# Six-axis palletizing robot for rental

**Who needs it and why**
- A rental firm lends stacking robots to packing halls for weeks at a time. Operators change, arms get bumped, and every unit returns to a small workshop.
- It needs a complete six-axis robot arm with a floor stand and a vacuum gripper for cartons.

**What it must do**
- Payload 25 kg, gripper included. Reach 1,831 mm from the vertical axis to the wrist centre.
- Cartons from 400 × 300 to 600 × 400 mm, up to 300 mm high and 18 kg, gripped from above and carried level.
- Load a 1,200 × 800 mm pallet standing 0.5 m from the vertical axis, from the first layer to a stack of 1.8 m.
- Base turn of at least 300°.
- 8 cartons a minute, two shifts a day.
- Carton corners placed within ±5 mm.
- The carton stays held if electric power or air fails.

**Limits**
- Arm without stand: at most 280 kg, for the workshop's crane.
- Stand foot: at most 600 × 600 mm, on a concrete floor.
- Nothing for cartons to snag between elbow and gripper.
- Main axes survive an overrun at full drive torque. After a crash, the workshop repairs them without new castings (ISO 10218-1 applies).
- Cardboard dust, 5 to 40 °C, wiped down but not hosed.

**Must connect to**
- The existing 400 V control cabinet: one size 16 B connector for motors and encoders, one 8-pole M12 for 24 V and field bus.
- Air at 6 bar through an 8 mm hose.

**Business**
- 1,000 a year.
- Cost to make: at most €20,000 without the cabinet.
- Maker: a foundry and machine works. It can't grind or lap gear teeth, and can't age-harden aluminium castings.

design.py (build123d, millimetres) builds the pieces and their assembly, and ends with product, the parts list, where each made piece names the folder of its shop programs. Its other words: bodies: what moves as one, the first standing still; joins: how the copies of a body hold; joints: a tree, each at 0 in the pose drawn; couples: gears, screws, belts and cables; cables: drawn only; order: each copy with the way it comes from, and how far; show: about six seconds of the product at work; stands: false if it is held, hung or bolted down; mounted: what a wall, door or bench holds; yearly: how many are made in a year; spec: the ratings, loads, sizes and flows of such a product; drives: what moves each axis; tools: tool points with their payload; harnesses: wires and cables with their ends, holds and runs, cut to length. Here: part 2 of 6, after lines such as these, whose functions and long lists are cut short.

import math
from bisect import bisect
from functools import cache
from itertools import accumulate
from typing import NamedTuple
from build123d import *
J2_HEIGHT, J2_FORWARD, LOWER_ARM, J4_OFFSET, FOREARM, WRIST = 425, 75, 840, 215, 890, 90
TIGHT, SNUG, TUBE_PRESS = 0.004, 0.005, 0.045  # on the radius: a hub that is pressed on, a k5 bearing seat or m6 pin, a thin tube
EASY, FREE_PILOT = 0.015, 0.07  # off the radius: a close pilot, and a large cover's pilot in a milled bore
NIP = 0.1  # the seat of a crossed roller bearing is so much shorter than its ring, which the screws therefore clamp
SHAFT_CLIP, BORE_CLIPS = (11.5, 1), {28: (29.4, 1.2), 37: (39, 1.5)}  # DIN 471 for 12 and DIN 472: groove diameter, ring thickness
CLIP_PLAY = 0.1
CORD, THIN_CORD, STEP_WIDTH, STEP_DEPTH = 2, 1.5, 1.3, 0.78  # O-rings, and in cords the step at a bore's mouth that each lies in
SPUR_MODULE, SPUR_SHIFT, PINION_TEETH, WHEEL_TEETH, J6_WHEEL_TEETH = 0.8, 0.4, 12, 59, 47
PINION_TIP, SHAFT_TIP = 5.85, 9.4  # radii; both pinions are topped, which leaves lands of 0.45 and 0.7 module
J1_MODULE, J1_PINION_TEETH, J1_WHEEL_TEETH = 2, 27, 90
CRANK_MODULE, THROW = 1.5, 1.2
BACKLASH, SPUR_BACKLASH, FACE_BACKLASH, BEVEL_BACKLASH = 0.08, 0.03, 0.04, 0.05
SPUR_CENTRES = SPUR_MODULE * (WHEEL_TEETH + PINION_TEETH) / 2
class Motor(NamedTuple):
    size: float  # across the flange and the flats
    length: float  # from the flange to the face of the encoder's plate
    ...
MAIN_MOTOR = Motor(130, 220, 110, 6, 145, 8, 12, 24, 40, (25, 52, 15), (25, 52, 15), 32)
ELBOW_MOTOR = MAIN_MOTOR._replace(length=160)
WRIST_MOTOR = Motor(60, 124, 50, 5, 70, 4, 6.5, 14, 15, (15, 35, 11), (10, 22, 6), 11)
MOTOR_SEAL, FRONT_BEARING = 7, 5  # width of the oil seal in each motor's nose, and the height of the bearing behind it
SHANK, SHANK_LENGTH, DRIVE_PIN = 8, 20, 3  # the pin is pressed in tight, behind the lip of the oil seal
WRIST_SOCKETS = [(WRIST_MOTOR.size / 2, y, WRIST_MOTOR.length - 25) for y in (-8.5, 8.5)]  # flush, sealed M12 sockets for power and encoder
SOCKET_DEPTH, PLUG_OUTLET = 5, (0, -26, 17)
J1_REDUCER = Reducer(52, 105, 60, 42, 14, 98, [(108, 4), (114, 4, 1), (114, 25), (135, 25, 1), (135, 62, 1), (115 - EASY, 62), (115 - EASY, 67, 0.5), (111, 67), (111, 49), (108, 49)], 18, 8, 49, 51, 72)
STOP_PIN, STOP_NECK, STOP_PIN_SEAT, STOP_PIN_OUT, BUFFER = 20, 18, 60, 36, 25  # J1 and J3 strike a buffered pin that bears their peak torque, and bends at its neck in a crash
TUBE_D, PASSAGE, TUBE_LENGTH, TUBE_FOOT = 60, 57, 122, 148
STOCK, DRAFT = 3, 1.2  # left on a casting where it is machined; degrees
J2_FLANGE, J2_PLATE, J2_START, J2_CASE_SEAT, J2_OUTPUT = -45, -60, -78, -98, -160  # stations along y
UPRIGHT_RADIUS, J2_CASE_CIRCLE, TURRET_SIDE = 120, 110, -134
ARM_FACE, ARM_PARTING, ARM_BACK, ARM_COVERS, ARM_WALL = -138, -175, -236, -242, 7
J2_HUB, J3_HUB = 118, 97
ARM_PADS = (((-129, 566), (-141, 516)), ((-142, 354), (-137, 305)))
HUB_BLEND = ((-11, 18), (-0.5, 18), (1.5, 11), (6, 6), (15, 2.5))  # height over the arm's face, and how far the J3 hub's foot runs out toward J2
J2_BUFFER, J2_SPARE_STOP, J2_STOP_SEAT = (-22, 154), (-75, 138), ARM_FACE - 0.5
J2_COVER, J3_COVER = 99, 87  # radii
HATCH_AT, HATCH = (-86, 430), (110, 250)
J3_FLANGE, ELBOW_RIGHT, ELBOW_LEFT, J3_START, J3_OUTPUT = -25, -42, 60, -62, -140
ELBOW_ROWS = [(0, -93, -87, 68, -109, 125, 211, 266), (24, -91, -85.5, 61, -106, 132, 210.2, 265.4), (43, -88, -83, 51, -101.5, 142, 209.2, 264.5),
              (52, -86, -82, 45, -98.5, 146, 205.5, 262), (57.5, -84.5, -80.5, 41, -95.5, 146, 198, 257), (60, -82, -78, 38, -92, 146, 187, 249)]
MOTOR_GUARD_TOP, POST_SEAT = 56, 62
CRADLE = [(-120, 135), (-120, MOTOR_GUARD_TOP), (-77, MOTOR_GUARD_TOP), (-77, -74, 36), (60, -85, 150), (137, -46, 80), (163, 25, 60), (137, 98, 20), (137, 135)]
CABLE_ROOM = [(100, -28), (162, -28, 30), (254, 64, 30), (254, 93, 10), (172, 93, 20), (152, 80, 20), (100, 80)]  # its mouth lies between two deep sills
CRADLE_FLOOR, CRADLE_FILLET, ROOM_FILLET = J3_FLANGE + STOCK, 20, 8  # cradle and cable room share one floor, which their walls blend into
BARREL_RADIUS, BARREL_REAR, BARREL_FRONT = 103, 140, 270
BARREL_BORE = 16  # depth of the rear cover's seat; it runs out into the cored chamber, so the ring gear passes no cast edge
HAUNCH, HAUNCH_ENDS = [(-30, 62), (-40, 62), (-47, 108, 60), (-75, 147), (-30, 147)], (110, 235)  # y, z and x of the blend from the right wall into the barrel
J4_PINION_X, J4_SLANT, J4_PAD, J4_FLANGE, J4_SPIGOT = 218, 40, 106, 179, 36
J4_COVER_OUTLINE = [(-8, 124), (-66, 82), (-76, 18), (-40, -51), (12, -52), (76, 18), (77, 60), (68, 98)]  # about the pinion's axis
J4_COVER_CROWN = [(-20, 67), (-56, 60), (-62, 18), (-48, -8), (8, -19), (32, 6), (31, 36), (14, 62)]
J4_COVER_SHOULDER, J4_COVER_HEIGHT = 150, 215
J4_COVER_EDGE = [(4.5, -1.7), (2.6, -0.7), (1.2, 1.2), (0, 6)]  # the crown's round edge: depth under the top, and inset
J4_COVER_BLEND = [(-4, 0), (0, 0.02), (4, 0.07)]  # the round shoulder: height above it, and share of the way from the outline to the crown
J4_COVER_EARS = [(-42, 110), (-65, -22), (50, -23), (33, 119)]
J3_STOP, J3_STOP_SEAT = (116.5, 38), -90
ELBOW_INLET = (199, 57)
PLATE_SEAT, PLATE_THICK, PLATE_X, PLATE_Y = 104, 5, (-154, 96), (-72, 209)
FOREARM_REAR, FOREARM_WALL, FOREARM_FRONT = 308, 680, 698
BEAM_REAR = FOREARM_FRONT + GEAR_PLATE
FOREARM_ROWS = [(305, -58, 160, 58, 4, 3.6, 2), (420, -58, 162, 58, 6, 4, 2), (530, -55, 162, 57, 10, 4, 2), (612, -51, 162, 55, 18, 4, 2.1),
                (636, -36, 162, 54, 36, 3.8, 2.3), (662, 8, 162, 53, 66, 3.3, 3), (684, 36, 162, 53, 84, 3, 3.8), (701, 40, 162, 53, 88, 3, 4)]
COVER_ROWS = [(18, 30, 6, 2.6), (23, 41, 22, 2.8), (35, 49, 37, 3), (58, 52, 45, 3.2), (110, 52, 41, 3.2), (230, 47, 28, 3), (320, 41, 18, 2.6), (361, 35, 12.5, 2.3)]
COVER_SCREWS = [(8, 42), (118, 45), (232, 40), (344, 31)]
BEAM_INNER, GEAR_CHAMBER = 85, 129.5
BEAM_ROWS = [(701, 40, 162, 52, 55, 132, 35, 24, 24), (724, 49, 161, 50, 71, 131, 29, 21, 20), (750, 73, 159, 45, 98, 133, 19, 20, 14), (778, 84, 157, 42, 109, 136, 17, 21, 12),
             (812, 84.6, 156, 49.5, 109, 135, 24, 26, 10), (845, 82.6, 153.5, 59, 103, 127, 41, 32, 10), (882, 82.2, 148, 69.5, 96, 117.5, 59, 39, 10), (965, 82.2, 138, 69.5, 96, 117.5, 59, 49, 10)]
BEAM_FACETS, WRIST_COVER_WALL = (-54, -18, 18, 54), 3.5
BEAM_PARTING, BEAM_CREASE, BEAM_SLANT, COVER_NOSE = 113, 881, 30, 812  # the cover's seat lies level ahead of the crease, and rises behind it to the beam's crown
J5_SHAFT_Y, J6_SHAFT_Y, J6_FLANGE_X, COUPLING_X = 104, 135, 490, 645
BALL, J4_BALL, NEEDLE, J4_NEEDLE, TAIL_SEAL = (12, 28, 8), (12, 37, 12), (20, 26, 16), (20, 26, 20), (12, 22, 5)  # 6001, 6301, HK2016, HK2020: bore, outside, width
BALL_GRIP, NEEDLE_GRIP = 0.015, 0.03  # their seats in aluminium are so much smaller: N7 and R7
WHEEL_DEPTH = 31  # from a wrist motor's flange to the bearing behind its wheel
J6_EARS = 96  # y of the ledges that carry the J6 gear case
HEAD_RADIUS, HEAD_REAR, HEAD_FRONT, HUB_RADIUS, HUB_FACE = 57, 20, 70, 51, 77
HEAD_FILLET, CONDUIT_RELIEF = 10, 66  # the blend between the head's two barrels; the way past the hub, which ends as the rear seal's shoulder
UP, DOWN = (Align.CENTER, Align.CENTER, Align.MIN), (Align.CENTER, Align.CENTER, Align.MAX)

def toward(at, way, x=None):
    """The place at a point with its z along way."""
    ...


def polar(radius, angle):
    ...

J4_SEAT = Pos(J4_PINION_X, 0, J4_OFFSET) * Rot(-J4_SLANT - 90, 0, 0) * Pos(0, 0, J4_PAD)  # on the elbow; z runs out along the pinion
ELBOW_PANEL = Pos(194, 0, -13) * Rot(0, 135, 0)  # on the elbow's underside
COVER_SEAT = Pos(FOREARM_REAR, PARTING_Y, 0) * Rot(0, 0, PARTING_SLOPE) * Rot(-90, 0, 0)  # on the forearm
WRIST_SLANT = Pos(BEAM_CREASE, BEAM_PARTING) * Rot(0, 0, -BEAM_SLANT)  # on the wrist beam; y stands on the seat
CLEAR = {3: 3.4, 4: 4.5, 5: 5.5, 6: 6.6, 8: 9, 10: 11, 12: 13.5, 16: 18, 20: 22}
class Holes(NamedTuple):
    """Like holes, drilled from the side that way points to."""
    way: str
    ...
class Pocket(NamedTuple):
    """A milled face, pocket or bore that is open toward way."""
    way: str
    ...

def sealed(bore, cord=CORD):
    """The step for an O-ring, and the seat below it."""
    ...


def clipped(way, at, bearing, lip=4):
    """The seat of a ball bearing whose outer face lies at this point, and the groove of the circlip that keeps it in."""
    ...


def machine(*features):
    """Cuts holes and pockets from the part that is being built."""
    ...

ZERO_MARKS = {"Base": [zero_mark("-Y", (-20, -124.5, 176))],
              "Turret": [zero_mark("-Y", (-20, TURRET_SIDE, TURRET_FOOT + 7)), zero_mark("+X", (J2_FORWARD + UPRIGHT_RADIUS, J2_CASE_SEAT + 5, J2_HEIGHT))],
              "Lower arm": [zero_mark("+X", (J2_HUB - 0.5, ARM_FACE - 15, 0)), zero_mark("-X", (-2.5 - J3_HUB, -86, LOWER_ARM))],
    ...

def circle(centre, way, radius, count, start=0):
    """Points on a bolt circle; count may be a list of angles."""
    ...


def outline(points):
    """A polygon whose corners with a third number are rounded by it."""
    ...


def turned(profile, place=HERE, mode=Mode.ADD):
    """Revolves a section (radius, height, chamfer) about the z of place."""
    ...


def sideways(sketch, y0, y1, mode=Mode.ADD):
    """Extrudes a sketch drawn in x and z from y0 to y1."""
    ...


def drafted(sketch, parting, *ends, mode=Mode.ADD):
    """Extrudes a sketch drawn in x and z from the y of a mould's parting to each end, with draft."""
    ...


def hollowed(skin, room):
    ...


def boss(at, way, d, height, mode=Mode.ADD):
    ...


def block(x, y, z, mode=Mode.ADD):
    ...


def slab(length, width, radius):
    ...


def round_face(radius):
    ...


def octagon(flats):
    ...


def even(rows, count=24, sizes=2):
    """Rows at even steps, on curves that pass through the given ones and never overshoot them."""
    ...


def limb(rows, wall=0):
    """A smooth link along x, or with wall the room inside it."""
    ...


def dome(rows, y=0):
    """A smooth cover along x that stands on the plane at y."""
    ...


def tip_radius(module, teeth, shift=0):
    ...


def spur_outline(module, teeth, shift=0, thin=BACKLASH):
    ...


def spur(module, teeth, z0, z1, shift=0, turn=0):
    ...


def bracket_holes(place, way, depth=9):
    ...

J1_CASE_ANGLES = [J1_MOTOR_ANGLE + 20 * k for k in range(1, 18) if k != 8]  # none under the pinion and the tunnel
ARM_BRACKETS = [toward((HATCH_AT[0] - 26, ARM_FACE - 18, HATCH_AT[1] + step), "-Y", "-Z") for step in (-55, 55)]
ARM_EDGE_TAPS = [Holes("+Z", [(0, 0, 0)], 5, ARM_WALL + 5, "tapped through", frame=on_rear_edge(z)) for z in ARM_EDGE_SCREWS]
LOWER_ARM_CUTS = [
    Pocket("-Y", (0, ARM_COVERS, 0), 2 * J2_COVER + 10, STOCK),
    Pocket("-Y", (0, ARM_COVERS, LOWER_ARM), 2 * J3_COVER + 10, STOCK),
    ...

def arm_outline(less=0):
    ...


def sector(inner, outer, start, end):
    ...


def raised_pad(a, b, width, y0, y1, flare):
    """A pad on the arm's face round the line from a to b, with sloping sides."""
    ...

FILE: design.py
@cache
def lower_arm_skin():
    top = toward((0, 0, LOWER_ARM), "+Y")
    with BuildPart() as arc:  # stops J3
        add(Solid.make_loft([top * Pos(0, 0, y) * sector(82, radius, 100 - half, 100 + half) for y, radius, half in ((ARM_FACE - 4, 134, 28), (-102, 126, 27))], ruled=True))
        fillet(arc.edges() - arc.faces().sort_by(Axis.Y)[0].edges(), 7)
    with BuildPart() as arm:
        drafted(arm_outline(), ARM_PARTING, ARM_FACE, ARM_BACK)
        fillet(arm.faces().sort_by(Axis.Y)[0].edges(), 26)
        fillet(arm.faces().sort_by(Axis.Y)[-1].edges(), 11)
        turned([(0, ARM_FACE - 14), (J3_HUB - 1, ARM_FACE - 14), (J3_HUB - 2.6, -73, 1), (0, -73)], top)
        loft([top * Pos(*polar(shift, 113), ARM_FACE + rise) * Rot(0, 0, -67) * round_face(J3_HUB - 5) for rise, shift in HUB_BLEND], ruled=True)
        add(arc.part)
        drafted(Pos(8 - J3_HUB, LOWER_ARM - 5) * slab(24, 32, 8), ARM_FACE - 14, -74)  # lug of the zero mark
        for z, radius in ((0, J2_COVER), (LOWER_ARM, J3_COVER)):
            turned([(0, 0), (radius + 3, 0), (radius, 28 + STOCK), (0, 28 + STOCK)], toward((0, ARM_COVERS + 28, z), "-Y"))
        drafted(Pos(*HATCH_AT) * slab(*HATCH, 45), ARM_BACK + 5, ARM_COVERS - STOCK)
        for a, b in ARM_PADS:
            raised_pad(a, b, 18, ARM_FACE - 1, ARM_FACE + 9, 6)
        raised_pad(J2_BUFFER, J2_SPARE_STOP, 44, ARM_FACE - 2, ARM_FACE + 1.5, 5)
        turned([(0, J2_OUTPUT + 5), (99, J2_OUTPUT + 5), (100, ARM_FACE + 1), (0, ARM_FACE + 1)], toward((0, 0, 0), "+Y"), Mode.SUBTRACT)
        turned([(0, J3_OUTPUT + 5), (75, J3_OUTPUT + 5), (77, -70), (0, -70)], top, Mode.SUBTRACT)
    return arm.part


@cache
def lower_arm_room():
    with BuildPart() as room:
        sideways(arm_outline(ARM_WALL), ARM_FACE - ARM_WALL, ARM_BACK + ARM_WALL)
        fillet(room.faces().sort_by(Axis.Y)[0].edges(), 26 - ARM_WALL)
        fillet(room.faces().sort_by(Axis.Y)[-1].edges(), 5)
        for z, face, radius, cover in ((0, J2_OUTPUT, 116, J2_COVER), (LOWER_ARM, J3_OUTPUT, 78, J3_COVER)):
            turned([(0, 0), (radius + 5, 0), (radius, ARM_FACE - face + 18 + STOCK, 4), (0, ARM_FACE - face + 18 + STOCK)], toward((0, ARM_FACE, z), "-Y"), Mode.SUBTRACT)
            boss((0, ARM_BACK + 20, z), "-Y", 2 * (cover - 16), 35)
        sideways(Pos(*HATCH_AT) * slab(HATCH[0] - 32, HATCH[1] - 32, 29), ARM_BACK + 20, ARM_BACK - 15)
        for place in ARM_BRACKETS:
            extrude(place * Pos(0, 0, STOCK) * slab(46, 22, 6), -20, mode=Mode.SUBTRACT)
        for x, z in (*ARM_PADS[0], *ARM_PADS[1]):
            boss((x, ARM_FACE, z), "-Y", 18, 14, Mode.SUBTRACT)
        for x, z in (J2_BUFFER, J2_SPARE_STOP):
            boss((x, ARM_FACE, z), "-Y", 36, 40, Mode.SUBTRACT)
    return room.part


def make_lower_arm():
    with BuildPart() as arm:
        add(hollowed(lower_arm_skin(), lower_arm_room()))
        machine(*LOWER_ARM_CUTS, *ARM_EDGE_TAPS, *ZERO_MARKS["Lower arm"])
    return arm.part


# ================================================================ elbow
J4_AXIS = lambda x: (x, 0, J4_OFFSET)
J4_CASE_SCREWS = [(side * 38, y) for side in (-1, 1) for y in (-42, -2)]
PANEL_OUTLINE = [(-128, -34), (14, -34, 10), (82, 2, 10), (82, 42, 10), (-98, 42, 10), (-128, -12, 10)]  # its x runs down the slant to the rear
PANEL_SCREWS = [(-74, 35), (0, 35), (73, 23), (2, -26), (-74, -22)]
GUARD_BOSSES = [(x, 50, -94) for x in (9, 35)]
PLATE_SCREWS = [(10, -32), (70, -32)]
PLATE_POST = (-85, 0)
PLUG_GUARD, GUARD_SCREWS = toward((161, ELBOW_LEFT - 1, 14), "+Y") * Rot(0, 0, 24), (15, 27)
ELBOW_BRACKET = toward((ELBOW_INLET[0], ELBOW_RIGHT, ELBOW_INLET[1] - 30), "-Y", "+X")
BARREL_FACE = Pocket("-X", J4_AXIS(BARREL_REAR), 212, STOCK)
J4_RETAINER_CIRCLE = (68, 12, 15)
J4_RETAINER_SCREWS = Holes("-X", circle(J4_AXIS(248), "+X", *J4_RETAINER_CIRCLE), CLEAR[6], BARREL_FRONT - 248, seat=(12, 3))  # driven through the gear chamber
J3_GREASE_OUTLET = Holes("-X", [(-90.5, -34, -31)], 6, 10, "tapped", (11, 3))
ELBOW_CUTS = [
    Pocket("-Y", (0, ELBOW_RIGHT, 0), 196, STOCK),
    Pocket("-Y", (ELBOW_INLET[0], ELBOW_RIGHT, ELBOW_INLET[1] - 30), (60, 36, 11), STOCK),
    *sealed(Pocket("-Y", (0, ELBOW_RIGHT + 6, 0), 128, 6, fit=True)),
    Holes("-Y", circle((0, ELBOW_RIGHT, 0), "-Y", 84, 16, 11.25), 6, 13, "tapped"),
    Holes("-Y", [(J3_STOP[0], J3_STOP_SEAT, J3_STOP[1])], STOP_PIN, STOP_PIN_SEAT, "reamed", (28, 3)),
    Holes("-Y", [(J3_STOP[0], J3_STOP_SEAT, J3_STOP[1])], 12, STOP_PIN_SEAT + 10),  # a bent pin is driven out through it
    bracket_holes(ELBOW_BRACKET, "-Y"),
    Pocket("+Y", (0, J3_FLANGE, 0), (134, 134, 11), STOCK + 1),
    *sealed(Pocket("+Y", (0, ELBOW_RIGHT, 0), ELBOW_MOTOR.spigot, J3_FLANGE - ELBOW_RIGHT, fit=True)),
    Holes("+Y", circle((0, J3_FLANGE, 0), "+Y", ELBOW_MOTOR.circle / 2, 4, 45), 8, J3_FLANGE - ELBOW_RIGHT, "tapped through"),
    Pocket("+Z", (22, 0, 0), (64, 30, 7), 1, frame=PLUG_GUARD),
    Holes("+Z", [(x, 0, 0) for x in GUARD_SCREWS], 5, 8, "tapped through", frame=PLUG_GUARD),
    Pocket("+X", J4_AXIS(BARREL_FRONT - NIP), 154, 26),
    *sealed(Pocket("+X", J4_AXIS(BARREL_FRONT - 16), 120, 16 - NIP, fit=True)),
    Pocket("+X", J4_AXIS(BARREL_FRONT - 26), 110, 10),
    BARREL_FACE,
    *sealed(Pocket("-X", J4_AXIS(BARREL_REAR + BARREL_BORE), 184, BARREL_BORE, fit=True)),
    Holes("-X", circle(J4_AXIS(BARREL_REAR), "-X", 97.5, 6), 4, 8, "tapped"),
    J4_RETAINER_SCREWS,
    J3_GREASE_OUTLET, Holes("-X", J3_GREASE_OUTLET.at, 5, 50),
    Pocket("+Z", (0, 39, STOCK), (180, 30, 11), 17, frame=J4_SEAT),
    Pocket("+Z", (0, -41, 0), (180, 190, 11), STOCK, frame=J4_SEAT),
    *sealed(Pocket("+Z", (0, 0, -18), J4_SPIGOT, 18, fit=True, frame=J4_SEAT)),
    Holes("+Z", [(x, y, 0) for x, y in J4_CASE_SCREWS], 5, 8, "tapped", frame=J4_SEAT),
    Holes("+Z", [(x, -z, 0) for x, z in J4_COVER_EARS], 4, 7, "tapped", frame=J4_SEAT),
    *[Pocket("+Z", (0, 0, 0), (*size, 6.5), 4, frame=ELBOW_PANEL * Pos(at) * Rot(0, 0, turn)) for at, size, turn in (((-12, 22), (192, 44), 0), ((-46, -20), (124, 62), 0), ((37, -0.5), (90, 40), 28))],
    Holes("+Z", [(x, y, 0) for x, y in PANEL_SCREWS], 4, 7, "tapped", frame=ELBOW_PANEL),
    Holes("+Z", [(x, y, PLATE_SEAT) for x, y in PLATE_SCREWS], 6, 13, "tapped", (22, 4)),
    Holes("+Z", [(*PLATE_POST, POST_SEAT)], 6, 13, "tapped", (22, 4)),
    Holes("-Z", GUARD_BOSSES, 5, 6, "tapped", (14, 3)),
]


def j4_cover_section(points, height, less=0, radius=9):
    with BuildSketch() as section:
        add(outline([(x, -z, radius) for x, z in points]))
        if less:
            offset(amount=-less)
    return Pos(0, 0, height) * section.sketch


def plate_bosses(mode=Mode.ADD):
    """Bosses of the accessory plate."""
    for x, y in PLATE_SCREWS:
        boss((x, y, PLATE_SEAT + STOCK), "-Z", 17, 22, mode)
    boss((*PLATE_POST, POST_SEAT + STOCK), "-Z", 15, 22, mode)


def elbow_section(row):
    y, rear, heel, heel_radius, belly, belly_radius, slant, front = row
    less = y * math.tan(math.radians(DRAFT))
    return outline([(rear, MOTOR_GUARD_TOP + 2 - less, 8), (rear, heel, heel_radius), (slant + belly, belly, belly_radius), (front, front - slant, 40), (front, J4_OFFSET),
                    (144 + less, J4_OFFSET), (144 + less, 101 - less, 14), (-40, 101 - less, 70)])


@cache
def elbow_skin():
    with BuildPart() as haunch:
        extrude(Plane.YZ * outline(HAUNCH), BARREL_FRONT)
        span = outline([*((x, 0) for x in HAUNCH_ENDS), *((x, J4_OFFSET) for x in HAUNCH_ENDS[::-1])])
        drafted(elbow_section(ELBOW_ROWS[0]) & span, 0, -BARREL_RADIUS, mode=Mode.INTERSECT)
    with BuildPart() as elbow:
        drafted(elbow_section(ELBOW_ROWS[0]), 0, ELBOW_RIGHT + 1)
        fillet(elbow.faces().sort_by(Axis.Y)[0].edges(), 5)
        add(Solid.make_loft([(Plane.XZ.offset(-row[0]) * elbow_section(row)).wire() for row in even(ELBOW_ROWS, 14, 7)]))
        barrel = toward(J4_AXIS(0), "+X")
        revolve(barrel * Plane.XZ.location * outline([(0, BARREL_REAR - STOCK), (BARREL_RADIUS, BARREL_REAR - STOCK), (BARREL_RADIUS, 246, 30), (76, BARREL_FRONT - 1), (76, BARREL_FRONT + STOCK), (0, BARREL_FRONT + STOCK)]), Axis(barrel))
        add(haunch.part)
        root = [(0.72 * x - 8, 0.62 * z) for x, z in J4_COVER_OUTLINE]
        loft([J4_SEAT * j4_cover_section(*s) for s in ((root, -62), (J4_COVER_OUTLINE, -10), (J4_COVER_OUTLINE, STOCK))], ruled=True)
        loft([J4_SEAT * Pos(10, -y, z) * slab(*size, 6) for y, z, size in ((76, STOCK + 1, (88, 44)), (81, -26, (58, 16)))], mode=Mode.SUBTRACT)  # cored out
        with Locations(*[J4_SEAT * Pos(x, -z, STOCK) for x, z in J4_COVER_EARS]):
            Cylinder(10, 16, align=DOWN)
        boss((0, ELBOW_RIGHT + 6, 0), "-Y", 183, 6 + STOCK)
        lug = toward((J3_STOP[0], J3_STOP_SEAT, J3_STOP[1]), "-Y") * Rot(0, 0, math.degrees(math.atan2(*J3_STOP[::-1])))  # of the J3 stop
        loft([lug * Pos(7, 0, J3_STOP_SEAT - ELBOW_RIGHT - 2) * slab(60, 108, 20), lug * Pos(1.5, 0, 2) * slab(47, 56, 19)])
        plate_bosses()
        extrude(ELBOW_BRACKET * Pos(0, 0, STOCK) * slab(46, 20, 6), -8)
        for at in GUARD_BOSSES:
            turned([(0, -7), (8, -7), (6, 2), (0, 2)], toward(at, "-Z"))
        loft([Pos(2, -29, z) * slab(*size) for z, size in ((-92, (34, 18, 8)), (-106, (14, 10, 4)))])  # nib beside the J3 reducer
    return elbow.part


def elbow_room():
    window = Rot(0, 200, 0) * Pos(0, 0, 70)
    with BuildPart() as surround:
        extrude(window * Pos(2, 20) * slab(72, 62, 17), 42)
        sideways(outline([(-89, 64), (-89, -82, 62), (60, -98), (60, 64)]), ELBOW_RIGHT, ELBOW_LEFT, Mode.SUBTRACT)
    with BuildPart() as cables:
        sideways(outline(CABLE_ROOM), CRADLE_FLOOR, ELBOW_LEFT - 8)
        fillet(cables.faces().filter_by(Axis.Y).edges() - cables.faces().sort_by(Axis.X)[0].edges(), ROOM_FILLET)
    with BuildPart() as room:
        drafted(outline(CRADLE), ELBOW_LEFT + 20, CRADLE_FLOOR)
        fillet([edge for edge in room.faces().sort_by(Axis.Y)[0].edges() if edge.center().X > ELBOW_MOTOR.size / 2], CRADLE_FILLET)
        drafted(slab(137, 137, 12.5), 0, CRADLE_FLOOR)  # keeps the blend off the motor
        plate_bosses(Mode.SUBTRACT)
        # the gear chamber, the cable room under it, and their openings
        turned([(0, 130), (89, 130), (89, 150), (94, 156), (94, 236), (84, 246), (52, 246), (52, 280), (0, 280)], toward(J4_AXIS(0), "+X"))
        add(cables.part)
        sideways(outline([(152, 80), (250, 80), (250, 112, 8), (152, 112, 8)]), CRADLE_FLOOR, 36)
        boss((ELBOW_INLET[0], -60, ELBOW_INLET[1]), "+Y", 40, 45)
        extrude(ELBOW_PANEL * Pos(-24, 7, 10) * slab(106, 44, 21), -30)
        # windows in the guard, one with a sunk surround
        extrude(window * Pos(1, 30) * slab(56, 30, 13), 42)
        add(surround.part)
        extrude(toward((-70, 36, 4), "-X") * slab(24, 76, 10), 30)
        boss((0, -60, 0), "+Y", ELBOW_MOTOR.spigot - 2 * STOCK, 50)
    return room.part


def make_elbow_housing():
    with BuildPart() as elbow:
        add(hollowed(elbow_skin(), elbow_room()))
        machine(*ELBOW_CUTS, *ZERO_MARKS["Elbow housing"])
    return elbow.part


# ================================================================ forearm
J5_MOTOR_Y = J5_SHAFT_Y - SPUR_CENTRES
COVER_HOLES = [(x, side * z) for x, z in COVER_SCREWS for side in (-1, 1)]
BEAM_SCREWS = [(y, side * z) for y, z in ((70, 38.5), (119.5, 27.5)) for side in (-1, 1)]
BEAM_DOWELS = [(86, 42), (140, -28)]
DRIVER_HOLES = Holes("-X", [(FOREARM_REAR, *at) for at in BEAM_SCREWS[:2]], 16, 20, "tapped through")  # plugged; the driver reaches the other two screws over the rear wall
J6_CASE_SCREWS, J6_CASE_DOWELS = [(x, side * 37) for x in (9, 35) for side in (-1, 1)], [(22, -37), (22, 37)]  # from the J6 motor's flange
CONDUIT_SEAT, CONDUIT_WALL = 632, 16
FOREARM_BRACKET = toward((462, -40, -4), "+Y")
FOREARM_CUTS = [
    Pocket("+Z", (172, 0, 0), (379, 140, 11), STOCK + 16, frame=COVER_SEAT),
    Holes("+Z", [(x, y, 0) for x, y in COVER_HOLES], 4, 9, "tapped", frame=COVER_SEAT),
    Holes("+Y", [(J6_FLANGE_X + x, J6_EARS, z) for x, z in J6_CASE_SCREWS], 5, 11, "tapped"),
    Holes("+Y", [(J6_FLANGE_X + x, J6_EARS, z) for x, z in J6_CASE_DOWELS], 6, 9, "reamed"),
    Pocket("+Y", tuple(FOREARM_BRACKET.position), (54, 34, 11), STOCK),
    bracket_holes(FOREARM_BRACKET, "+Y"),
    Pocket("-X", (FOREARM_REAR, 30, 0), (200, 130, 30), STOCK),
    Pocket("-X", (FOREARM_REAR + 4, 0, 0), 72, 4, fit=True),
    Pocket("-X", (FOREARM_REAR + 24, 0, 0), PASSAGE + 1, 20),
    Holes("-X", circle((FOREARM_REAR, 0, 0), "+X", 51, 12, 15), 6, 13, "tapped"),
    DRIVER_HOLES,
    Pocket("+X", (FOREARM_FRONT, 102, 0), (134, 120, 30), STOCK),
    Pocket("+X", (FOREARM_WALL - 5, J5_MOTOR_Y, 0), (62, 62, 7), FOREARM_FRONT - FOREARM_WALL + 5),
    Pocket("+X", (CONDUIT_SEAT, 0, 0), 66, 52),
    Pocket("+X", (CONDUIT_SEAT - 22, 0, 0), PASSAGE, 22, fit=True),
    Holes("+X", [(FOREARM_FRONT, J6_SHAFT_Y, 0)], 19, FOREARM_FRONT - FOREARM_WALL + STOCK),
    Holes("+X", [(FOREARM_FRONT, y, z) for y, z in BEAM_SCREWS], CLEAR[8], FOREARM_FRONT - FOREARM_WALL + STOCK),
    Holes("+X", [(FOREARM_FRONT, y, z) for y, z in BEAM_DOWELS], 6, 8, "reamed"),
]
FOREARM_LEDGES = Pocket("+Y", (J6_FLANGE_X + 22, J6_EARS, 0), (84, 91, 20.5), STOCK + 1)
FOREARM_BACK_FACE = Pocket("-X", (FOREARM_WALL, 87, 0), (86, 92, 30.5), STOCK)  # cut through the motor's window
BARB_FACE = Pocket("-X", (CONDUIT_SEAT - CONDUIT_WALL, 0, 0), 62, STOCK)


@cache
def forearm_room():
    with BuildPart() as room:
        add(limb([(x - 5 * (x > 600), *rest) for x, *rest in FOREARM_ROWS], 5.4))
        block((290, FOREARM_REAR + 20), (-70, 180), (-70, 70), Mode.SUBTRACT)
        block((FOREARM_WALL - 2, 720), (-70, 180), (-70, 70), Mode.SUBTRACT)
        block((CONDUIT_SEAT - CONDUIT_WALL - 2, 720), (-70, 42), (-70, 70), Mode.SUBTRACT)
        for side in (-1, 1):
            block((J6_FLANGE_X, J6_FLANGE_X + 44), (J6_EARS - 18, J6_EARS + STOCK), (side * 31.5, side * 70), Mode.SUBTRACT)
            for x, z in COVER_SCREWS[1:]:
                extrude(COVER_SEAT * Pos(x, side * (z + 9), 10) * slab(13, 30, 6), -26, mode=Mode.SUBTRACT)
        extrude(FOREARM_BRACKET * Pos(0, 0, STOCK) * slab(44, 22, 6), -20, mode=Mode.SUBTRACT)
        boss((295, 0, 0), "+X", PASSAGE - 2 * STOCK, 400)
        extrude(toward((660, J5_MOTOR_Y, 0), "+X") * slab(56, 56, 7), 50)
    return room.part


@cache
def forearm_skin():
    with BuildPart() as forearm:
        add(limb(FOREARM_ROWS))
        with Locations(COVER_SEAT * Pos(159, 0, STOCK)):
            Box(400, 140, 70, align=UP, mode=Mode.SUBTRACT)
    return forearm.part


def make_forearm():
    with BuildPart() as forearm:
        add(hollowed(forearm_skin(), forearm_room()))
        machine(*FOREARM_CUTS, FOREARM_LEDGES, FOREARM_BACK_FACE, BARB_FACE)
    return forearm.part


FOREARM_COVER_SCREWS = Holes("+Y", [(x, 5, z) for x, z in COVER_HOLES], CLEAR[4], 5)
FOREARM_COVER_CUTS = [Pocket("-Y", (180, 0, 0), (380, 124, 30), 2), *[Pocket("+Y", (x, 5, z + math.copysign(8, z)), (11, 27, 5.4), 38) for x, z in COVER_HOLES], FOREARM_COVER_SCREWS]


@cache
def forearm_cover_room():
    with BuildPart() as room:
        add(dome([(x + 4 * (x < 40) + (x > 350), half - 4, max(high - 1.5, 4), power) for x, half, high, power in COVER_ROWS], -2.5))
        for x, z in COVER_HOLES[2:]:
            sideways(Pos(x, z + math.copysign(8, z)) * slab(19, 35, 9), -5, 50, Mode.SUBTRACT)
        drafted(Pos(190, 0) * slab(300, 40, 15), -2, -25)  # the core's print
    return room.part


def forearm_cover_skin():
    with BuildPart() as cover:
        add(dome([(x, half, high + 2, power) for x, half, high, power in COVER_ROWS], -2))
        drafted(outline([(1, -52.5, 8), (62, -52.5), (62, 52.5), (1, 52.5, 8)]), -2, 7)
    return cover.part


def make_forearm_cover():
    with BuildPart() as cover:
        add(hollowed(forearm_cover_skin(), forearm_cover_room()))
        machine(*FOREARM_COVER_CUTS)
    return cover.part


# ================================================================ wrist
J5_AXIS = lambda y: (FOREARM, y, 0)
BEARING_X = FOREARM_FRONT + WHEEL_DEPTH
NEEDLE_X = 799
J5_PLATE_SCREWS, J5_RETAINER_CIRCLE = [(102, -42), (102, 42)], (44.5, 12, 15)

WRIST_COVER_TAPS = [Holes("+Y", circle(J5_AXIS(BEAM_PARTING), "+Y", 69, [-72, 0, 72]), 3, 8, "tapped"),
                    Holes("+Y", [(-back, 0, side * z) for back, z in ((56, 37), (74, 17)) for side in (-1, 1)], 3, 8, "tapped", frame=WRIST_SLANT)]
J5_RETAINER_Y = BEAM_INNER + 19
WRIST_GREASE_PORTS = Holes("-Y", circle(J5_AXIS(BEAM_INNER + 5), "-Y", 56, [150, 210]), 5, 14, "tapped through", (9.5, 8))
WRIST_BEAM_CUTS = [
    Pocket("-X", (BEAM_REAR, 102, 0), (134, 120, 30), STOCK),
    *[Pocket("-X", (BEARING_X - less, y, 0), d, BEARING_X - less - BEAM_REAR) for y, d, less in ((J5_SHAFT_Y, 50, 4), (J5_MOTOR_Y, 17, 2), (J6_SHAFT_Y, 30, 4))],
    *[cut for y in (J5_SHAFT_Y, J6_SHAFT_Y) for cut in clipped("-X", (BEARING_X, y, 0), BALL)],
    Holes("-X", [(NEEDLE_X - 2, y, 0) for y in (J5_SHAFT_Y, J6_SHAFT_Y)], NEEDLE[1] - NEEDLE_GRIP, NEEDLE[2] + 2, "bored", (NEEDLE[1] + 0.2, NEEDLE_X - 2 - BALL[2] - BEARING_X)),
    Holes("-X", [(BEARING_X + BALL[2], y, 0) for y in (J5_SHAFT_Y, J6_SHAFT_Y)], 21, 104.5, "blind"),
    Holes("-X", [(BEAM_REAR, y, z) for y, z in J5_PLATE_SCREWS], 4, 10, "tapped"),
    Holes("-X", [(BEAM_REAR, y, z) for y, z in BEAM_SCREWS], 8, 17, "tapped"),
    Holes("-X", [(BEAM_REAR, y, z) for y, z in BEAM_DOWELS], 6, 9, "reamed"),
    Pocket("+Y", (BEAM_CREASE + 46, BEAM_PARTING, 0), (92, 170, 11), 8),
    Pocket("+Y", J5_AXIS(J5_RETAINER_Y - NIP), GEAR_CHAMBER, 48),
    Pocket("+Y", (829, J6_SHAFT_Y, 0), (20, 22, 6.1), 20),  # opens the mouth of the J6 shaft's bore
    Pocket("+Y", J5_AXIS(BEAM_INNER + 6), 80, 13 - NIP, fit=True),
    Holes("+Y", circle(J5_AXIS(J5_RETAINER_Y - NIP), "+Y", *J5_RETAINER_CIRCLE), 4, 10.5, "tapped"),
    WRIST_COVER_TAPS[0],
    Pocket("-Y", J5_AXIS(BEAM_INNER), 150, STOCK),
    Pocket("-Y", J5_AXIS(BEAM_INNER + 7), 68, 7, fit=True),
    WRIST_GREASE_PORTS,
    Pocket("+Y", (-53, 0, 0), (106, 170, 11), 6, frame=WRIST_SLANT),
    WRIST_COVER_TAPS[1],
]


def beam_section(row, wall=0):
    """Eight flats with round edges; inner face and crown have draft from z = 0."""
    x, y0, y1, half, low, high, inner, crown, radius = row
    shift, lean = wall * math.tan(math.pi / 8), math.tan(math.radians(1.5))
    side = [(y0 + wall + lean * inner, inner - shift), (low + shift, half - wall), (high - shift, half - wall), (y1 - wall - lean * crown, crown * (1 + lean) - shift)]
    return (Plane.YZ.offset(x) * outline([(y0 + wall, 0), *[(y, -z, radius - wall) for y, z in side], (y1 - wall, 0), *[(y, z, radius - wall) for y, z in side[::-1]]])).wire()


@cache
def wrist_body(wall=0):
    """Beam and cover as one link that ends in facets about J5, or with wall the room inside it."""
    _, y0, _, half, low, high, inner, _, _ = BEAM_ROWS[-1]
    shift, flat = wall * math.tan(math.pi / 8), half - wall
    beyond = outline([(flat - 2 * (half - inner), 2 * y0 - low + shift), (flat, low + shift, 8 - wall), (flat, high - shift, 8 - wall), (flat - 45, high - shift + 45), (130, high + 45), (130, 2 * y0 - low)])
    with BuildPart() as body:
        add(Solid.make_loft([beam_section(row, wall) for row in even(BEAM_ROWS)]))
        for angle in BEAM_FACETS:
            extrude(Pos(J5_AXIS(0)) * Rot(0, angle, 0) * beyond, 80, both=True, mode=Mode.SUBTRACT)
    return body.part


def over_seat(lift):
    """All that lies more than lift over the cover's seat."""
    crease = Vector(BEAM_CREASE + lift * math.tan(math.radians(BEAM_SLANT / 2)), BEAM_PARTING + lift)
    top = crease + polar(110, 180 - BEAM_SLANT)
    with BuildPart() as space:
        extrude(outline([(crease.X, crease.Y), (980, crease.Y), (980, top.Y), (top.X, top.Y)]), 90, both=True)
    return space.part


@cache
def wrist_beam_skin():
    return hollowed(wrist_body(), over_seat(STOCK))


def wrist_beam_room():
    with BuildPart() as room:
        turned([(0, 70), (31, 70), (31, 94), (37, 94), (37, 107), (GEAR_CHAMBER / 2 - STOCK, 107), (GEAR_CHAMBER / 2 - STOCK, 152), (0, 152)], toward(J5_AXIS(0), "+Y"))
        for y, radius in ((J5_SHAFT_Y, 22), (J6_SHAFT_Y, 12)):
            turned([(0, 685), (radius, 685), (radius, BEARING_X - 4 - STOCK), (9, BEARING_X - 4 - STOCK), (9, NEEDLE_X), (8, NEEDLE_X), (8, 838), (0, 838)], toward((0, y, 0), "+X"))
    return room.part


def make_wrist_beam():
    with BuildPart() as beam:
        add(hollowed(wrist_beam_skin(), wrist_beam_room()))
        machine(*WRIST_BEAM_CUTS, *ZERO_MARKS["Wrist beam"])
    return beam.part


SEAT_BOSS = 6.5  # radius of the bosses that part the screws' counterbores from the grease
WRIST_COVER_SCREWS = [Holes("+Y", [(x, y + grip, z) for x, y, z in taps.at], CLEAR[3], grip, seat=(6.5, 14), frame=taps.frame) for taps, grip in zip(WRIST_COVER_TAPS, (5, 3))]
WRIST_COVER_CUTS = [Pocket("-Y", (BEAM_CREASE + 43, BEAM_PARTING, 0), (98, 170, 11), 2), Pocket("-Y", (-43, 0, 0), (106, 170, 11), 2, frame=WRIST_SLANT), *WRIST_COVER_SCREWS]


@cache
def wrist_cover_skin():
    with BuildPart() as cover:
        drafted(outline([(x, side * z, *r) for side in (1, -1) for x, z, *r in [(COVER_NOSE - 1, 22, 12), (COVER_NOSE + 40, 80), (975, 80)][::side]]), BEAM_PARTING - 10, 165)  # blunts its nose
        add(wrist_body(), mode=Mode.INTERSECT)
        add(over_seat(-2), mode=Mode.INTERSECT)
    return cover.part


@cache
def wrist_cover_room():
    with BuildPart() as room:
        boss(J5_AXIS(BEAM_PARTING - 10), "+Y", GEAR_CHAMBER + 1, 60)
        sideways(Pos(831, 0) * slab(22, 24, 6), 125, 160)
        for place in WRIST_COVER_TAPS[0].places():  # walls round the screws' seats
            turned([(0, 3), (3, 3), (SEAT_BOSS, 6.5), (SEAT_BOSS, 30), (0, 30)], place, Mode.SUBTRACT)
        for place in WRIST_COVER_TAPS[1].places(-STOCK)[:2]:  # on the slant they stand on the rim
            turned([(0, 0), (SEAT_BOSS, 0), (SEAT_BOSS, 30), (0, 30)], place, Mode.SUBTRACT)
        add(wrist_body(WRIST_COVER_WALL), mode=Mode.INTERSECT)
    return room.part


def make_wrist_cover():
    with BuildPart() as cover:
        add(hollowed(wrist_cover_skin(), wrist_cover_room()))
        machine(*WRIST_COVER_CUTS)
    return cover.part


HEAD_GREASE_PORT = Holes("-Y", [(52, -59, 0)], 6, 14, "tapped through", (12, 3))
WRIST_HEAD_CUTS = [
    Pocket("+X", (HEAD_FRONT - NIP, 0, 0), 130, STOCK + NIP),
    *sealed(Pocket("+X", (HEAD_FRONT - 8, 0, 0), 96, 8 - NIP, fit=True), THIN_CORD),
    Pocket("+X", (HEAD_REAR + 8, 0, 0), 92, HEAD_FRONT - HEAD_REAR - 16),
    Pocket("+X", (HEAD_REAR, 0, 0), 68, 8, fit=True),
    Holes("+X", circle((HEAD_FRONT - NIP, 0, 0), "+X", 52.5, 12, 15), 3, 8, "tapped"),
    Pocket("-X", (HEAD_REAR + 1, 0, 0), CONDUIT_RELIEF, 77),
    Pocket("+Y", (0, HUB_FACE, 0), 116, STOCK),
    *sealed(Pocket("+Y", (0, HUB_FACE - 7, 0), 79, 7, fit=True), THIN_CORD),
    Pocket("+Y", (0, 36.6, 0), 77, HUB_FACE - 43.6),
    Holes("+Y", circle((0, HUB_FACE, 0), "+Y", 45, 12, 15), 4, 10, "tapped"),
    HEAD_GREASE_PORT,
]


def wrist_head_room():
    with BuildPart() as core:
        turned([(0, -10), (30, -10), (30, 30), (39, 30), (43, 37), (43, 100), (0, 100)], toward((0, 0, 0), "+X"))
        boss((0, 39, 0), "+Y", 71, 70)
    return core.part


@cache
def wrist_head_skin():
    with BuildPart() as head:
        tool_axis, hub_axis = toward((0, 0, 0), "+X"), toward((0, 0, 0), "+Y")
        revolve(tool_axis * Plane.XZ.location * outline([(0, HEAD_REAR - 2), (45, HEAD_REAR - 2, 8), (HEAD_RADIUS, 34, 12), (HEAD_RADIUS, HEAD_FRONT + STOCK), (0, HEAD_FRONT + STOCK)]), Axis(tool_axis))
        revolve(hub_axis * Plane.XZ.location * outline([(0, 31), (44, 31, 8), (HUB_RADIUS, 56, 30), (HUB_RADIUS, HUB_FACE + STOCK), (0, HUB_FACE + STOCK)]), Axis(hub_axis))
        fillet(head.edges(Select.NEW), HEAD_FILLET)
        boss((52, -50, 0), "-Y", 16, 11)  # grease port
    return head.part


def make_wrist_head():
    with BuildPart() as head:
        add(hollowed(wrist_head_skin(), wrist_head_room()))
        machine(*WRIST_HEAD_CUTS, *ZERO_MARKS["Wrist head"])
    return head.part


def j4_cover_body(wall=0):
    crown = [j4_cover_section(J4_COVER_CROWN, J4_COVER_HEIGHT - wall - drop, wall / 2 + less, 14) for drop, less in J4_COVER_EDGE]
    between = lambda share: [(x + (u - x) * share, z + (v - z) * share) for (x, z), (u, v) in zip(J4_COVER_OUTLINE, J4_COVER_CROWN)]
    shoulder = [j4_cover_section(between(share), J4_COVER_SHOULDER - wall / 3 + rise, wall + 4, 14) for rise, share in J4_COVER_BLEND]
    with BuildPart() as body:
        loft([j4_cover_section(J4_COVER_OUTLINE, 0, wall, 14), *shoulder, *crown], ruled=True)
    return body.part


def j4_cover_skin():
    with BuildPart() as cover:
        add(j4_cover_body())
        with Locations(*[(x, -z) for x, z in J4_COVER_EARS]):
            Cone(10, 9.9, 3, align=UP)
    return cover.part


def j4_cover_notch():  # way for the motor's leads
    with BuildPart() as notch:
        extrude(toward((-50, -45, 0), "-X") * outline([(-19, 0), (19, 0), (15, -38, 6), (-15, -38, 6)]), 40)
    return notch.part


def make_j4_motor_cover():
    with BuildPart() as cover:
        add(j4_cover_skin())
        with Locations(*[(x, -z) for x, z in J4_COVER_EARS]):
            Cylinder(CLEAR[4] / 2, 3, align=UP, mode=Mode.SUBTRACT)
        add(j4_cover_body(3), mode=Mode.SUBTRACT)
        add(j4_cover_notch(), mode=Mode.SUBTRACT)
    return cover.part


# ================================================================ servo motors, bought (z from the flange toward the encoder, sockets on +x)
def motor_stations(m):
    """Scale against the large motors; radius of the inside; heights of the rear shield and of the frame's end."""
    k = m.size / MAIN_MOTOR.size
    return k, m.size / 2 - 6 * k, m.length - 58 * k, m.length - 9 * k


def motor_screws(m):
    return circle((0, 0, m.flange), "+Z", m.circle / 2, 4, 45)


def motor_stack(m):
    k, _, shield, _ = motor_stations(m)
    return FRONT_BEARING + m.bearing[2] + 13 * k, shield - 13 * k


def make_motor_frame(m):
    (k, inside, shield, end), (d, outer, width), (rear_d, rear, rear_width) = motor_stations(m), m.bearing, m.rear_bearing
    with BuildPart() as frame:
        extrude(octagon(m.size - k), end)
        for z0, z1 in ((0, 36 * k), (shield + 8 * k, end)):  # the end shields stand a little proud of the stack
            extrude(Pos(0, 0, z0) * octagon(m.size), z1 - z0)
        if m is not WRIST_MOTOR:
            for at in circle((0, 0, 0), "+Z", 84, 4, 45):  # reliefs over the flange's screws
                boss(at, "+Z", 44, 54, Mode.SUBTRACT)
        extrude(slab(m.size, m.size, 7), m.flange)
        turned([(0, -3), (0.35 * m.spigot, -3), (0.4 * m.spigot, -m.spigot_length), (m.spigot / 2 - EASY, -m.spigot_length, 0.5), (m.spigot / 2 - EASY, 0), (0, 0)])
        turned([(0, -3), (d / 2 + 7.5, -3), (d / 2 + 7.5, MOTOR_SEAL - 3), (d / 2 + 3, MOTOR_SEAL - 3), (d / 2 + 3, FRONT_BEARING), (outer / 2, FRONT_BEARING),
                (outer / 2, FRONT_BEARING + width), (inside, FRONT_BEARING + width), (inside, shield), (rear / 2, shield), (rear / 2, shield + rear_width),
                (rear_d / 2 + 2, shield + rear_width), (rear_d / 2 + 2, shield + rear_width + 2), (inside, shield + rear_width + 2), (inside, end), (0, end)], mode=Mode.SUBTRACT)
        machine(Holes("+Z", motor_screws(m), CLEAR[m.screw], m.flange))
        if m is WRIST_MOTOR:
            extrude(toward((m.size / 2, 0, WRIST_SOCKETS[0][2]), "-X") * slab(33, 15, 4), SOCKET_DEPTH)
            for at in WRIST_SOCKETS:
                boss(at, "-X", 12, SOCKET_DEPTH, Mode.SUBTRACT)
        else:
            extrude(toward((m.size / 2 - 2, 0, m.length - 29), "+X") * slab(38, 38, 4), 7)
            boss((m.size / 2, 0, m.length - 29), "+X", 23, 17)
        if m is MAIN_MOTOR:
            extrude(toward((m.size / 2 - 2, 0, 22), "+X") * slab(26, 26, 3), 7)
            boss((m.size / 2, 0, 22), "+X", 12, 13)
    return frame.part


def make_motor_stator(m):
    (k, inside, _, _), (z0, z1) = motor_stations(m), motor_stack(m)
    with BuildPart() as stator:
        turned([(35 * k, z0), (38 * k, z0), (38 * k, z0 - 11 * k, 3 * k), (54 * k, z0 - 11 * k, 3 * k), (54 * k, z0), (inside, z0),
                (inside, z1), (54 * k, z1), (54 * k, z1 + 11 * k, 3 * k), (38 * k, z1 + 11 * k, 3 * k), (38 * k, z1), (35 * k, z1)])
        with Locations((0, 0, z0)), PolarLocations(35 * k, 12):
            Box(5 * k, 3 * k, z1 - z0, align=UP, mode=Mode.SUBTRACT)
    return stator.part


def make_motor_rotor(m):
    (k, _, shield, end), (d, _, width), (z0, z1) = motor_stations(m), m.bearing, motor_stack(m)
    r, rear, collar = d / 2 - 0.02, m.rear_bearing[0] / 2 - 0.02, FRONT_BEARING + width + 0.05
    with BuildPart() as rotor:
        turned([(0, -m.reach), (m.shaft / 2, -m.reach, 0.5), (m.shaft / 2, -4), (r, -3), (r, collar), (r + 2, collar), (r + 2, z0), (34 * k, z0),
                (34 * k, z1), (rear + 2, z1), (rear + 2, shield - 0.05), (rear, shield - 0.05), (rear, end - 1), (5 * k, end - 1), (5 * k, m.length + 8 * k), (0, m.length + 8 * k)])
        if m is WRIST_MOTOR:
            boss((0, 0, -m.reach), "+Z", SHANK, SHANK_LENGTH + 0.5, Mode.SUBTRACT)
            boss((0, -SHANK / 2 - 1, SHANK_LENGTH - m.reach - 2), "+Y", DRIVE_PIN, SHANK + 2)
        else:
            extrude(toward((0, 0, -0.55 * m.reach), "+X") * slab(m.shaft / 3, 0.45 * m.reach, m.shaft / 6.2), 0.62 * m.shaft)  # its key
            boss((0, 0, -m.reach), "+Z", 6, 20, Mode.SUBTRACT)
    return rotor.part


def make_motor_bearing(d, outer, width):
    with BuildPart() as bearing:
        turned([(d / 2, 0), (outer / 2, 0, 0.3), (outer / 2, width, 0.3), (d / 2, width)])
        for z in (0, width - 0.5):
            turned([(d / 2 + 2.2, z), (outer / 2 - 2, z), (outer / 2 - 2, z + 0.5), (d / 2 + 2.2, z + 0.5)], mode=Mode.SUBTRACT)
    return bearing.part


def make_motor_seal(m):
    return make_shaft_seal(m.bearing[0], m.bearing[0] + 15, MOTOR_SEAL)


def make_motor_brake(m):
    (k, inside, shield, end), (d, _, width) = motor_stations(m), m.rear_bearing
    z, r = shield + width + 2, inside - 6 * k
    with BuildPart() as brake:
        turned([(d / 2 + 0.5, z), (r, z), (r, z + 17 * k), (r - 9 * k, z + 17 * k), (r - 9 * k, z + 22 * k), (r, z + 22 * k), (r, end - 2), (d / 2 + 0.5, end - 2)])
    return brake.part


def make_motor_encoder(m):
    k, _, _, end = motor_stations(m)
    with BuildPart() as cap:
        extrude(Pos(0, 0, end) * octagon(m.size), m.length - end)
        chamfer(cap.edges().group_by(Axis.Z)[-1], 1.5 * k)
        loft([Pos(0, 0, m.length + part * m.cap) * octagon(flats * k) for part, flats in ((0, 90), (0.4, 88), (1, 64))], ruled=True)
        boss((0, 0, end), "+Z", 11 * k, 18 * k, Mode.SUBTRACT)
        if m is not WRIST_MOTOR:
            block((20, 46), (-13, 13), (m.length, m.length + 29))
            boss((46, 0, m.length + 17), "+X", 12, 8)
            for at in circle((0, 0, m.length - 4), "+Z", 63, 4, 67.5):
                boss(at, "+Z", 8, 5, Mode.SUBTRACT)
                boss(at, "+Z", 5.5, 3)
            for turn in (45, 135, 225, 315):  # lugs of the cap, with two screws each
                extrude(Rot(0, 0, turn) * Pos(41, 0, m.length) * slab(12, 32, 3), 17)
                for y in (-11, 11):
                    turned([(0, 15), (2.2, 15), (2.2, 12), (3, 12), (3, 32), (0, 32)], Rot(0, 0, turn) * Pos(42.5, y, m.length), Mode.SUBTRACT)
    return cap.part


def make_power_plug():
    with BuildPart() as plug:
        turned([(11.5, 0), (17.5, 0, 1), (17.5, 16, 1), (15, 16), (15, 22), (16.5, 22), (16.5, 58, 7), (0, 58), (0, 12), (11.5, 12)])
        turned([(0, 0), (13, 0), (13, 34), (14.5, 34), (14.5, 46, 1), (10, 46), (9, 56), (0, 56)], toward((0, 0, 42), "-Y"))
    return plug.part


def make_wrist_plug():
    with BuildPart() as plug:
        turned([(0, -SOCKET_DEPTH), (6, -SOCKET_DEPTH, 0.4), (6, 0), (7.5, 0), (7.5, 9, 0.5), (7, 9), (7, 23.5, 2.5), (0, 23.5)])
        turned([(0, 0), (5.5, 0), (5.5, 19), (4.5, -PLUG_OUTLET[1]), (0, -PLUG_OUTLET[1])], toward((0, 0, PLUG_OUTLET[2]), "-Y"))
    return plug.part


def make_signal_plug():
    with BuildPart() as plug:
        turned([(6, 0), (10, 0, 0.6), (10, 13, 0.6), (8.5, 13), (8.5, 26), (6, 28), (5, 36), (0, 36), (0, 8), (6, 8)])
    return plug.part


# ================================================================ two-stage cycloidal reducers, bought (z along the axis, crankshafts at 0, 120 and 240 degrees)
RING_PIN = 3  # radius


def crank_radius(r):
    return CRANK_MODULE * (r.sun + r.planet) / 2


def front_flange(r):
    return r.rear + 2 * r.disc + 3


def carrier_post(r, more=0):
    with BuildSketch() as post:
        add(outline([(*polar(radius, 60 + a), 4) for radius, a in ((r.bore / 2 + 12, -12), (r.pin_radius - 13, -20), (r.pin_radius - 13, 20), (r.bore / 2 + 12, 12))]))
        if more:
            offset(amount=more)
    return post.sketch


def main_bearing_heights(r):
    return r.rear - 10, front_flange(r)


J1_CASE_BOLTS = Holes("-Z", circle((0, 0, 34), "+Z", 124, J1_CASE_ANGLES), CLEAR[8], 28, seat=(14, 9))
J2_CASE_BOLTS = Holes("+Z", circle((0, 0, 48), "+Z", J2_CASE_CIRCLE, 16, 11.25), CLEAR[8], 28)
J3_CASE_BOLTS = Holes("+Z", circle((0, 0, 8), "+Z", 84, 16, 11.25), CLEAR[6], 28)


def make_reducer_case(r, bolts, pose):
    with BuildPart() as case:
        turned([*r.case, (r.pin_radius + 3, front_flange(r)), (r.pin_radius, front_flange(r)), (r.pin_radius, r.rear), (r.pin_radius + 3, r.rear)])
        with BuildSketch(Plane.XY.offset(r.rear + 0.5)), PolarLocations(r.pin_radius, r.pins, pose):
            Circle(RING_PIN)
        extrude(amount=2 * r.disc + 2)
        machine(bolts)
    return case.part


def make_reducer_carrier(r, bolts, d):
    front, top = front_flange(r), min(r.height, r.gears - 2)
    with BuildPart() as carrier:
        turned([(r.bore / 2, 0), (r.carrier, 0, 0.5), (r.carrier, r.rear), (r.bore / 2, r.rear)])
        for k in range(3):
            extrude(Pos(0, 0, r.rear) * Rot(0, 0, 120 * k) * carrier_post(r), front - r.rear)
        turned([(r.bore / 2, front), (r.carrier, front), (r.carrier, r.height, 0.5), (r.bore / 2, r.height)])
        for z in main_bearing_heights(r):
            turned([(r.carrier, z + 2), (r.carrier - 3, z + 5), (r.carrier, z + 8)], mode=Mode.SUBTRACT)
        for k in range(3):
            crank = Pos(*polar(crank_radius(r), 120 * k))
            turned([(0, 0), (r.journal - 3, 0), (r.journal, r.rear), (r.journal, front), (r.journal - 3, top), (0, top)], crank, Mode.SUBTRACT)
            if top < r.height:
                boss((*polar(crank_radius(r), 120 * k), top), "+Z", 2 * tip_radius(CRANK_MODULE, r.planet) + 1.5, 20, Mode.SUBTRACT)
        if r is J1_REDUCER:  # seat of the centre gear's lower bearing
            turned([(0, front), (42, front), (42, r.height - 10), (45, r.height - 10), (45, r.height), (0, r.height)], mode=Mode.SUBTRACT)
        for x, y in bolts:
            boss((x, y, r.height), "-Z", d, 26, Mode.SUBTRACT) if top < r.height else boss((x, y, 0), "+Z", d, 17.5, Mode.SUBTRACT)
    return carrier.part


def make_main_bearing(r):  # its row of balls is drawn as a ridge
    inner = r.carrier + 0.05
    with BuildPart() as bearing:
        turned([(inner, 0), (r.pin_radius + 3, 0), (r.pin_radius + 3, 10), (inner, 10), (inner, 8), (inner - 3, 5), (inner, 2)])
    return bearing.part


def make_crankshaft(r):  # with its taper and needle bearings and its spur gear
    front, top, journal = front_flange(r), min(r.height, r.gears - 2), r.journal - 0.04
    with BuildPart() as crank:
        turned([(0, 1), (journal - 3 + 3 / r.rear, 1), (journal, r.rear), (8, r.rear), (8, front), (journal, front), (journal - 3, top), (8, top), (8, r.gears), (0, r.gears)])
        for k, side in enumerate((1, -1)):
            boss((0, side * THROW, r.rear + 1 + k * (r.disc + 1)), "+Z", 2 * journal - 4, r.disc)
        spur(CRANK_MODULE, r.planet, r.gears, r.gears + 7.5)
    return crank.part


def make_cycloidal_disc(r):
    def rim(lobe):
        t = 2 * math.pi * lobe / (r.pins - 1)
        lean = t + math.atan2(math.sin((1 - r.pins) * t), r.pin_radius / (THROW * r.pins) - math.cos((1 - r.pins) * t))
        return [r.pin_radius * f(t) - (RING_PIN + 0.25) * f(lean) - THROW * f(r.pins * t) for f in (math.sin, math.cos)]

    arcs = [Edge.make_three_point_arc(*(rim(k + part) for part in parts)) for k in range(r.pins - 1) for parts in ((-0.16, 0, 0.16), (0.16, 0.5, 0.84))]
    with BuildPart() as disc:
        with BuildSketch():
            add(Face(Wire(arcs)))
            Circle(r.bore / 2 + 2, mode=Mode.SUBTRACT)
            with PolarLocations(crank_radius(r), 3):
                Circle(r.journal - 2, mode=Mode.SUBTRACT)
            with PolarLocations(0, 3):
                add(carrier_post(r, THROW + 0.8), mode=Mode.SUBTRACT)
        extrude(amount=r.disc / 2, both=True)
    return disc.part


def make_centre_gear():
    with BuildPart() as gear:
        turned([(0, 39), (35 + SNUG, 39, 0.5), (35 + SNUG, 49), (38, 49), (38, 50), (42, 50), (42, 83), (38, 83), (38, 85), (35 + SNUG, 85), (35 + SNUG, 95, 0.5), (0, 95)])
        spur(CRANK_MODULE, J1_REDUCER.sun, 50, 61, turn=180 / J1_REDUCER.sun)
        spur(J1_MODULE, J1_WHEEL_TEETH, 69, 83)
        Hole(TUBE_D / 2 + 1.5)
    return gear.part


# ================================================================ motor pinions (z from the motor's flange along its shaft)
PINION_MOUTH = 5


def socket_radius(m):
    """The large pinions slide on over the key, and are screwed to the shaft's end."""
    return m.shaft / 2 + SNUG


def pinion_blank(m, hub, mouth, teeth, tip, root, bolt):
    """Section of a pinion with a socket for the motor's shaft, and a neck for the hob to run out in."""
    back = m.reach + hub / 3
    return [(socket_radius(m), mouth, 0.3), (hub, mouth, 0.5), (hub, back, 0.5), (root - 0.1, back), (root - 0.1, teeth[0]), (tip, teeth[0]), (tip, teeth[1]), (bolt / 2, teeth[1]), (bolt / 2, m.reach), (socket_radius(m), m.reach)]


class Pinion(NamedTuple):
    motor: Motor
    module: float
    teeth: int
    shift: float
    span: tuple
    hub: float
    bolt: float

    def blank(self):
        tip = tip_radius(self.module, self.teeth, self.shift)
        return pinion_blank(self.motor, self.hub, PINION_MOUTH, self.span, tip, tip - 2.25 * self.module, self.bolt)

    def key_slot(self):
        m = self.motor
        return Pocket("+X", (0.4 * m.shaft, 0, 0.4 * m.reach), (m.shaft / 3, 0.8 * m.reach, m.shaft / 7), self.hub)


J1_PINION = Pinion(MAIN_MOTOR, J1_MODULE, J1_PINION_TEETH, 0, (48, 64), 18, CLEAR[6])
INPUT_GEAR = Pinion(MAIN_MOTOR, CRANK_MODULE, 15, 0, (102, 114), 18, CLEAR[6])
PINION_SPAN, SHANK_END, SHANK_RADIUS = (WRIST_MOTOR.reach, WRIST_MOTOR.reach + 12), WRIST_MOTOR.reach - SHANK_LENGTH, SHANK / 2 - EASY
PINION_VENT = 1.5  # radius; lets the air out of the shaft's blind bore
WRIST_PINION = [(PINION_VENT, SHANK_END), (SHANK_RADIUS, SHANK_END, 0.5), (SHANK_RADIUS, PINION_SPAN[0]), (PINION_TIP, PINION_SPAN[0]), (PINION_TIP, PINION_SPAN[1], 0.4), (PINION_VENT, PINION_SPAN[1])]
PINION_SLOT = Pocket("-Z", (0, 0, SHANK_END + 4), (DRIVE_PIN + 0.2, SHANK + 5, 1.4), 4)


def pinion_cuts(p):
    return [p.key_slot(), Pocket("+Z", (0, 0, p.span[1] - 7), 11, 7)]


def cut_teeth(module, teeth, z0, z1, shift=0, thin=BACKLASH):
    with BuildSketch(Plane.XY.offset(z0)) as gaps:
        Circle(tip_radius(module, teeth, shift) + 1)
        add(spur_outline(module, teeth, shift, thin), mode=Mode.SUBTRACT)
    extrude(gaps.sketch, z1 - z0, dir=(0, 0, 1), mode=Mode.SUBTRACT)


def make_pinion(p):
    with BuildPart() as pinion:
        turned(p.blank())
        cut_teeth(p.module, p.teeth, *p.span, p.shift)
        machine(*pinion_cuts(p))
    return pinion.part


def make_j1_pinion():
    return make_pinion(J1_PINION)


def make_input_gear():
    return make_pinion(INPUT_GEAR)


def make_wrist_pinion():
    with BuildPart() as pinion:
        turned(WRIST_PINION)
        cut_teeth(SPUR_MODULE, PINION_TEETH, *PINION_SPAN, SPUR_SHIFT, SPUR_BACKLASH)
        machine(PINION_SLOT)
    return pinion.part


# ================================================================ wrist gearing (stations from the outer face of a shaft's ball bearing)
TAIL_RADIUS, HUB_BORE, CLAMP_RADIUS = BALL[0] / 2 + SNUG, BALL[0] / 2 - TIGHT, BALL[0] / 2 - SNUG
KEY, KEY_LENGTH, KEYWAY_REACH = 4, 14, 7.8  # DIN 6885
WHEEL_FACE, WHEEL_HUB, WHEEL_SPACER, NECK, NECK_RADIUS, NECK_FILLET = 10, 16, 5, 10, 6.5, 2.5
WHEEL_END = -WHEEL_SPACER - WHEEL_HUB
WHEEL_KEY = WHEEL_END + WHEEL_HUB / 2
COUPLING_LENGTH = 36


def bore_of(section, radius, inside=True):
    """The seat of a turned section that has this radius: radius, from, to, and whether it is a bore."""
    heights = [z for r, z, *_ in section if r == radius]
    return radius, min(heights), max(heights), inside


def keyway(width, reach, z0, z1):
    block((0, reach), (-width / 2, width / 2), (z0, z1), Mode.SUBTRACT)


def key_seat(radius, z):
    return Pocket("+X", (radius - 0.6 * KEY, 0, z), (KEY, KEY_LENGTH, KEY / 2 - 0.1), KEY)


def wheel_blank(teeth):
    tip = tip_radius(SPUR_MODULE, teeth, -SPUR_SHIFT)
    return [(HUB_BORE, 0, 0.3), (11, 0, 0.5), (11, WHEEL_HUB - WHEEL_FACE), (tip, WHEEL_HUB - WHEEL_FACE), (tip, WHEEL_HUB), (HUB_BORE, WHEEL_HUB, 0.3)]


def make_spur_wheel(teeth=WHEEL_TEETH):
    with BuildPart() as wheel:
        turned(wheel_blank(teeth))
        cut_teeth(SPUR_MODULE, teeth, WHEEL_HUB - WHEEL_FACE, WHEEL_HUB, -SPUR_SHIFT, SPUR_BACKLASH)
        keyway(KEY, KEYWAY_REACH, 0, WHEEL_HUB)
    return wheel.part


def make_j6_spur_wheel():
    return make_spur_wheel(J6_WHEEL_TEETH)


SPACER_RING = [(BALL[0] / 2 + 0.1, 0), (8.5, 0, 0.3), (8.5, WHEEL_SPACER, 0.3), (BALL[0] / 2 + 0.1, WHEEL_SPACER)]


def make_wheel_spacer():
    return round_piece(SPACER_RING)


def clip_groove(z, before=TAIL_RADIUS):
    """Corners of the groove for a circlip that bears on station z."""
    back = z - SHAFT_CLIP[1] - CLIP_PLAY
    return [(before, back), (SHAFT_CLIP[0] / 2, back), (SHAFT_CLIP[0] / 2, z), (TAIL_RADIUS, z)]


WHEEL_TAIL = [(0, WHEEL_END - 3), (TAIL_RADIUS, WHEEL_END - 3, 0.5), *clip_groove(WHEEL_END)]
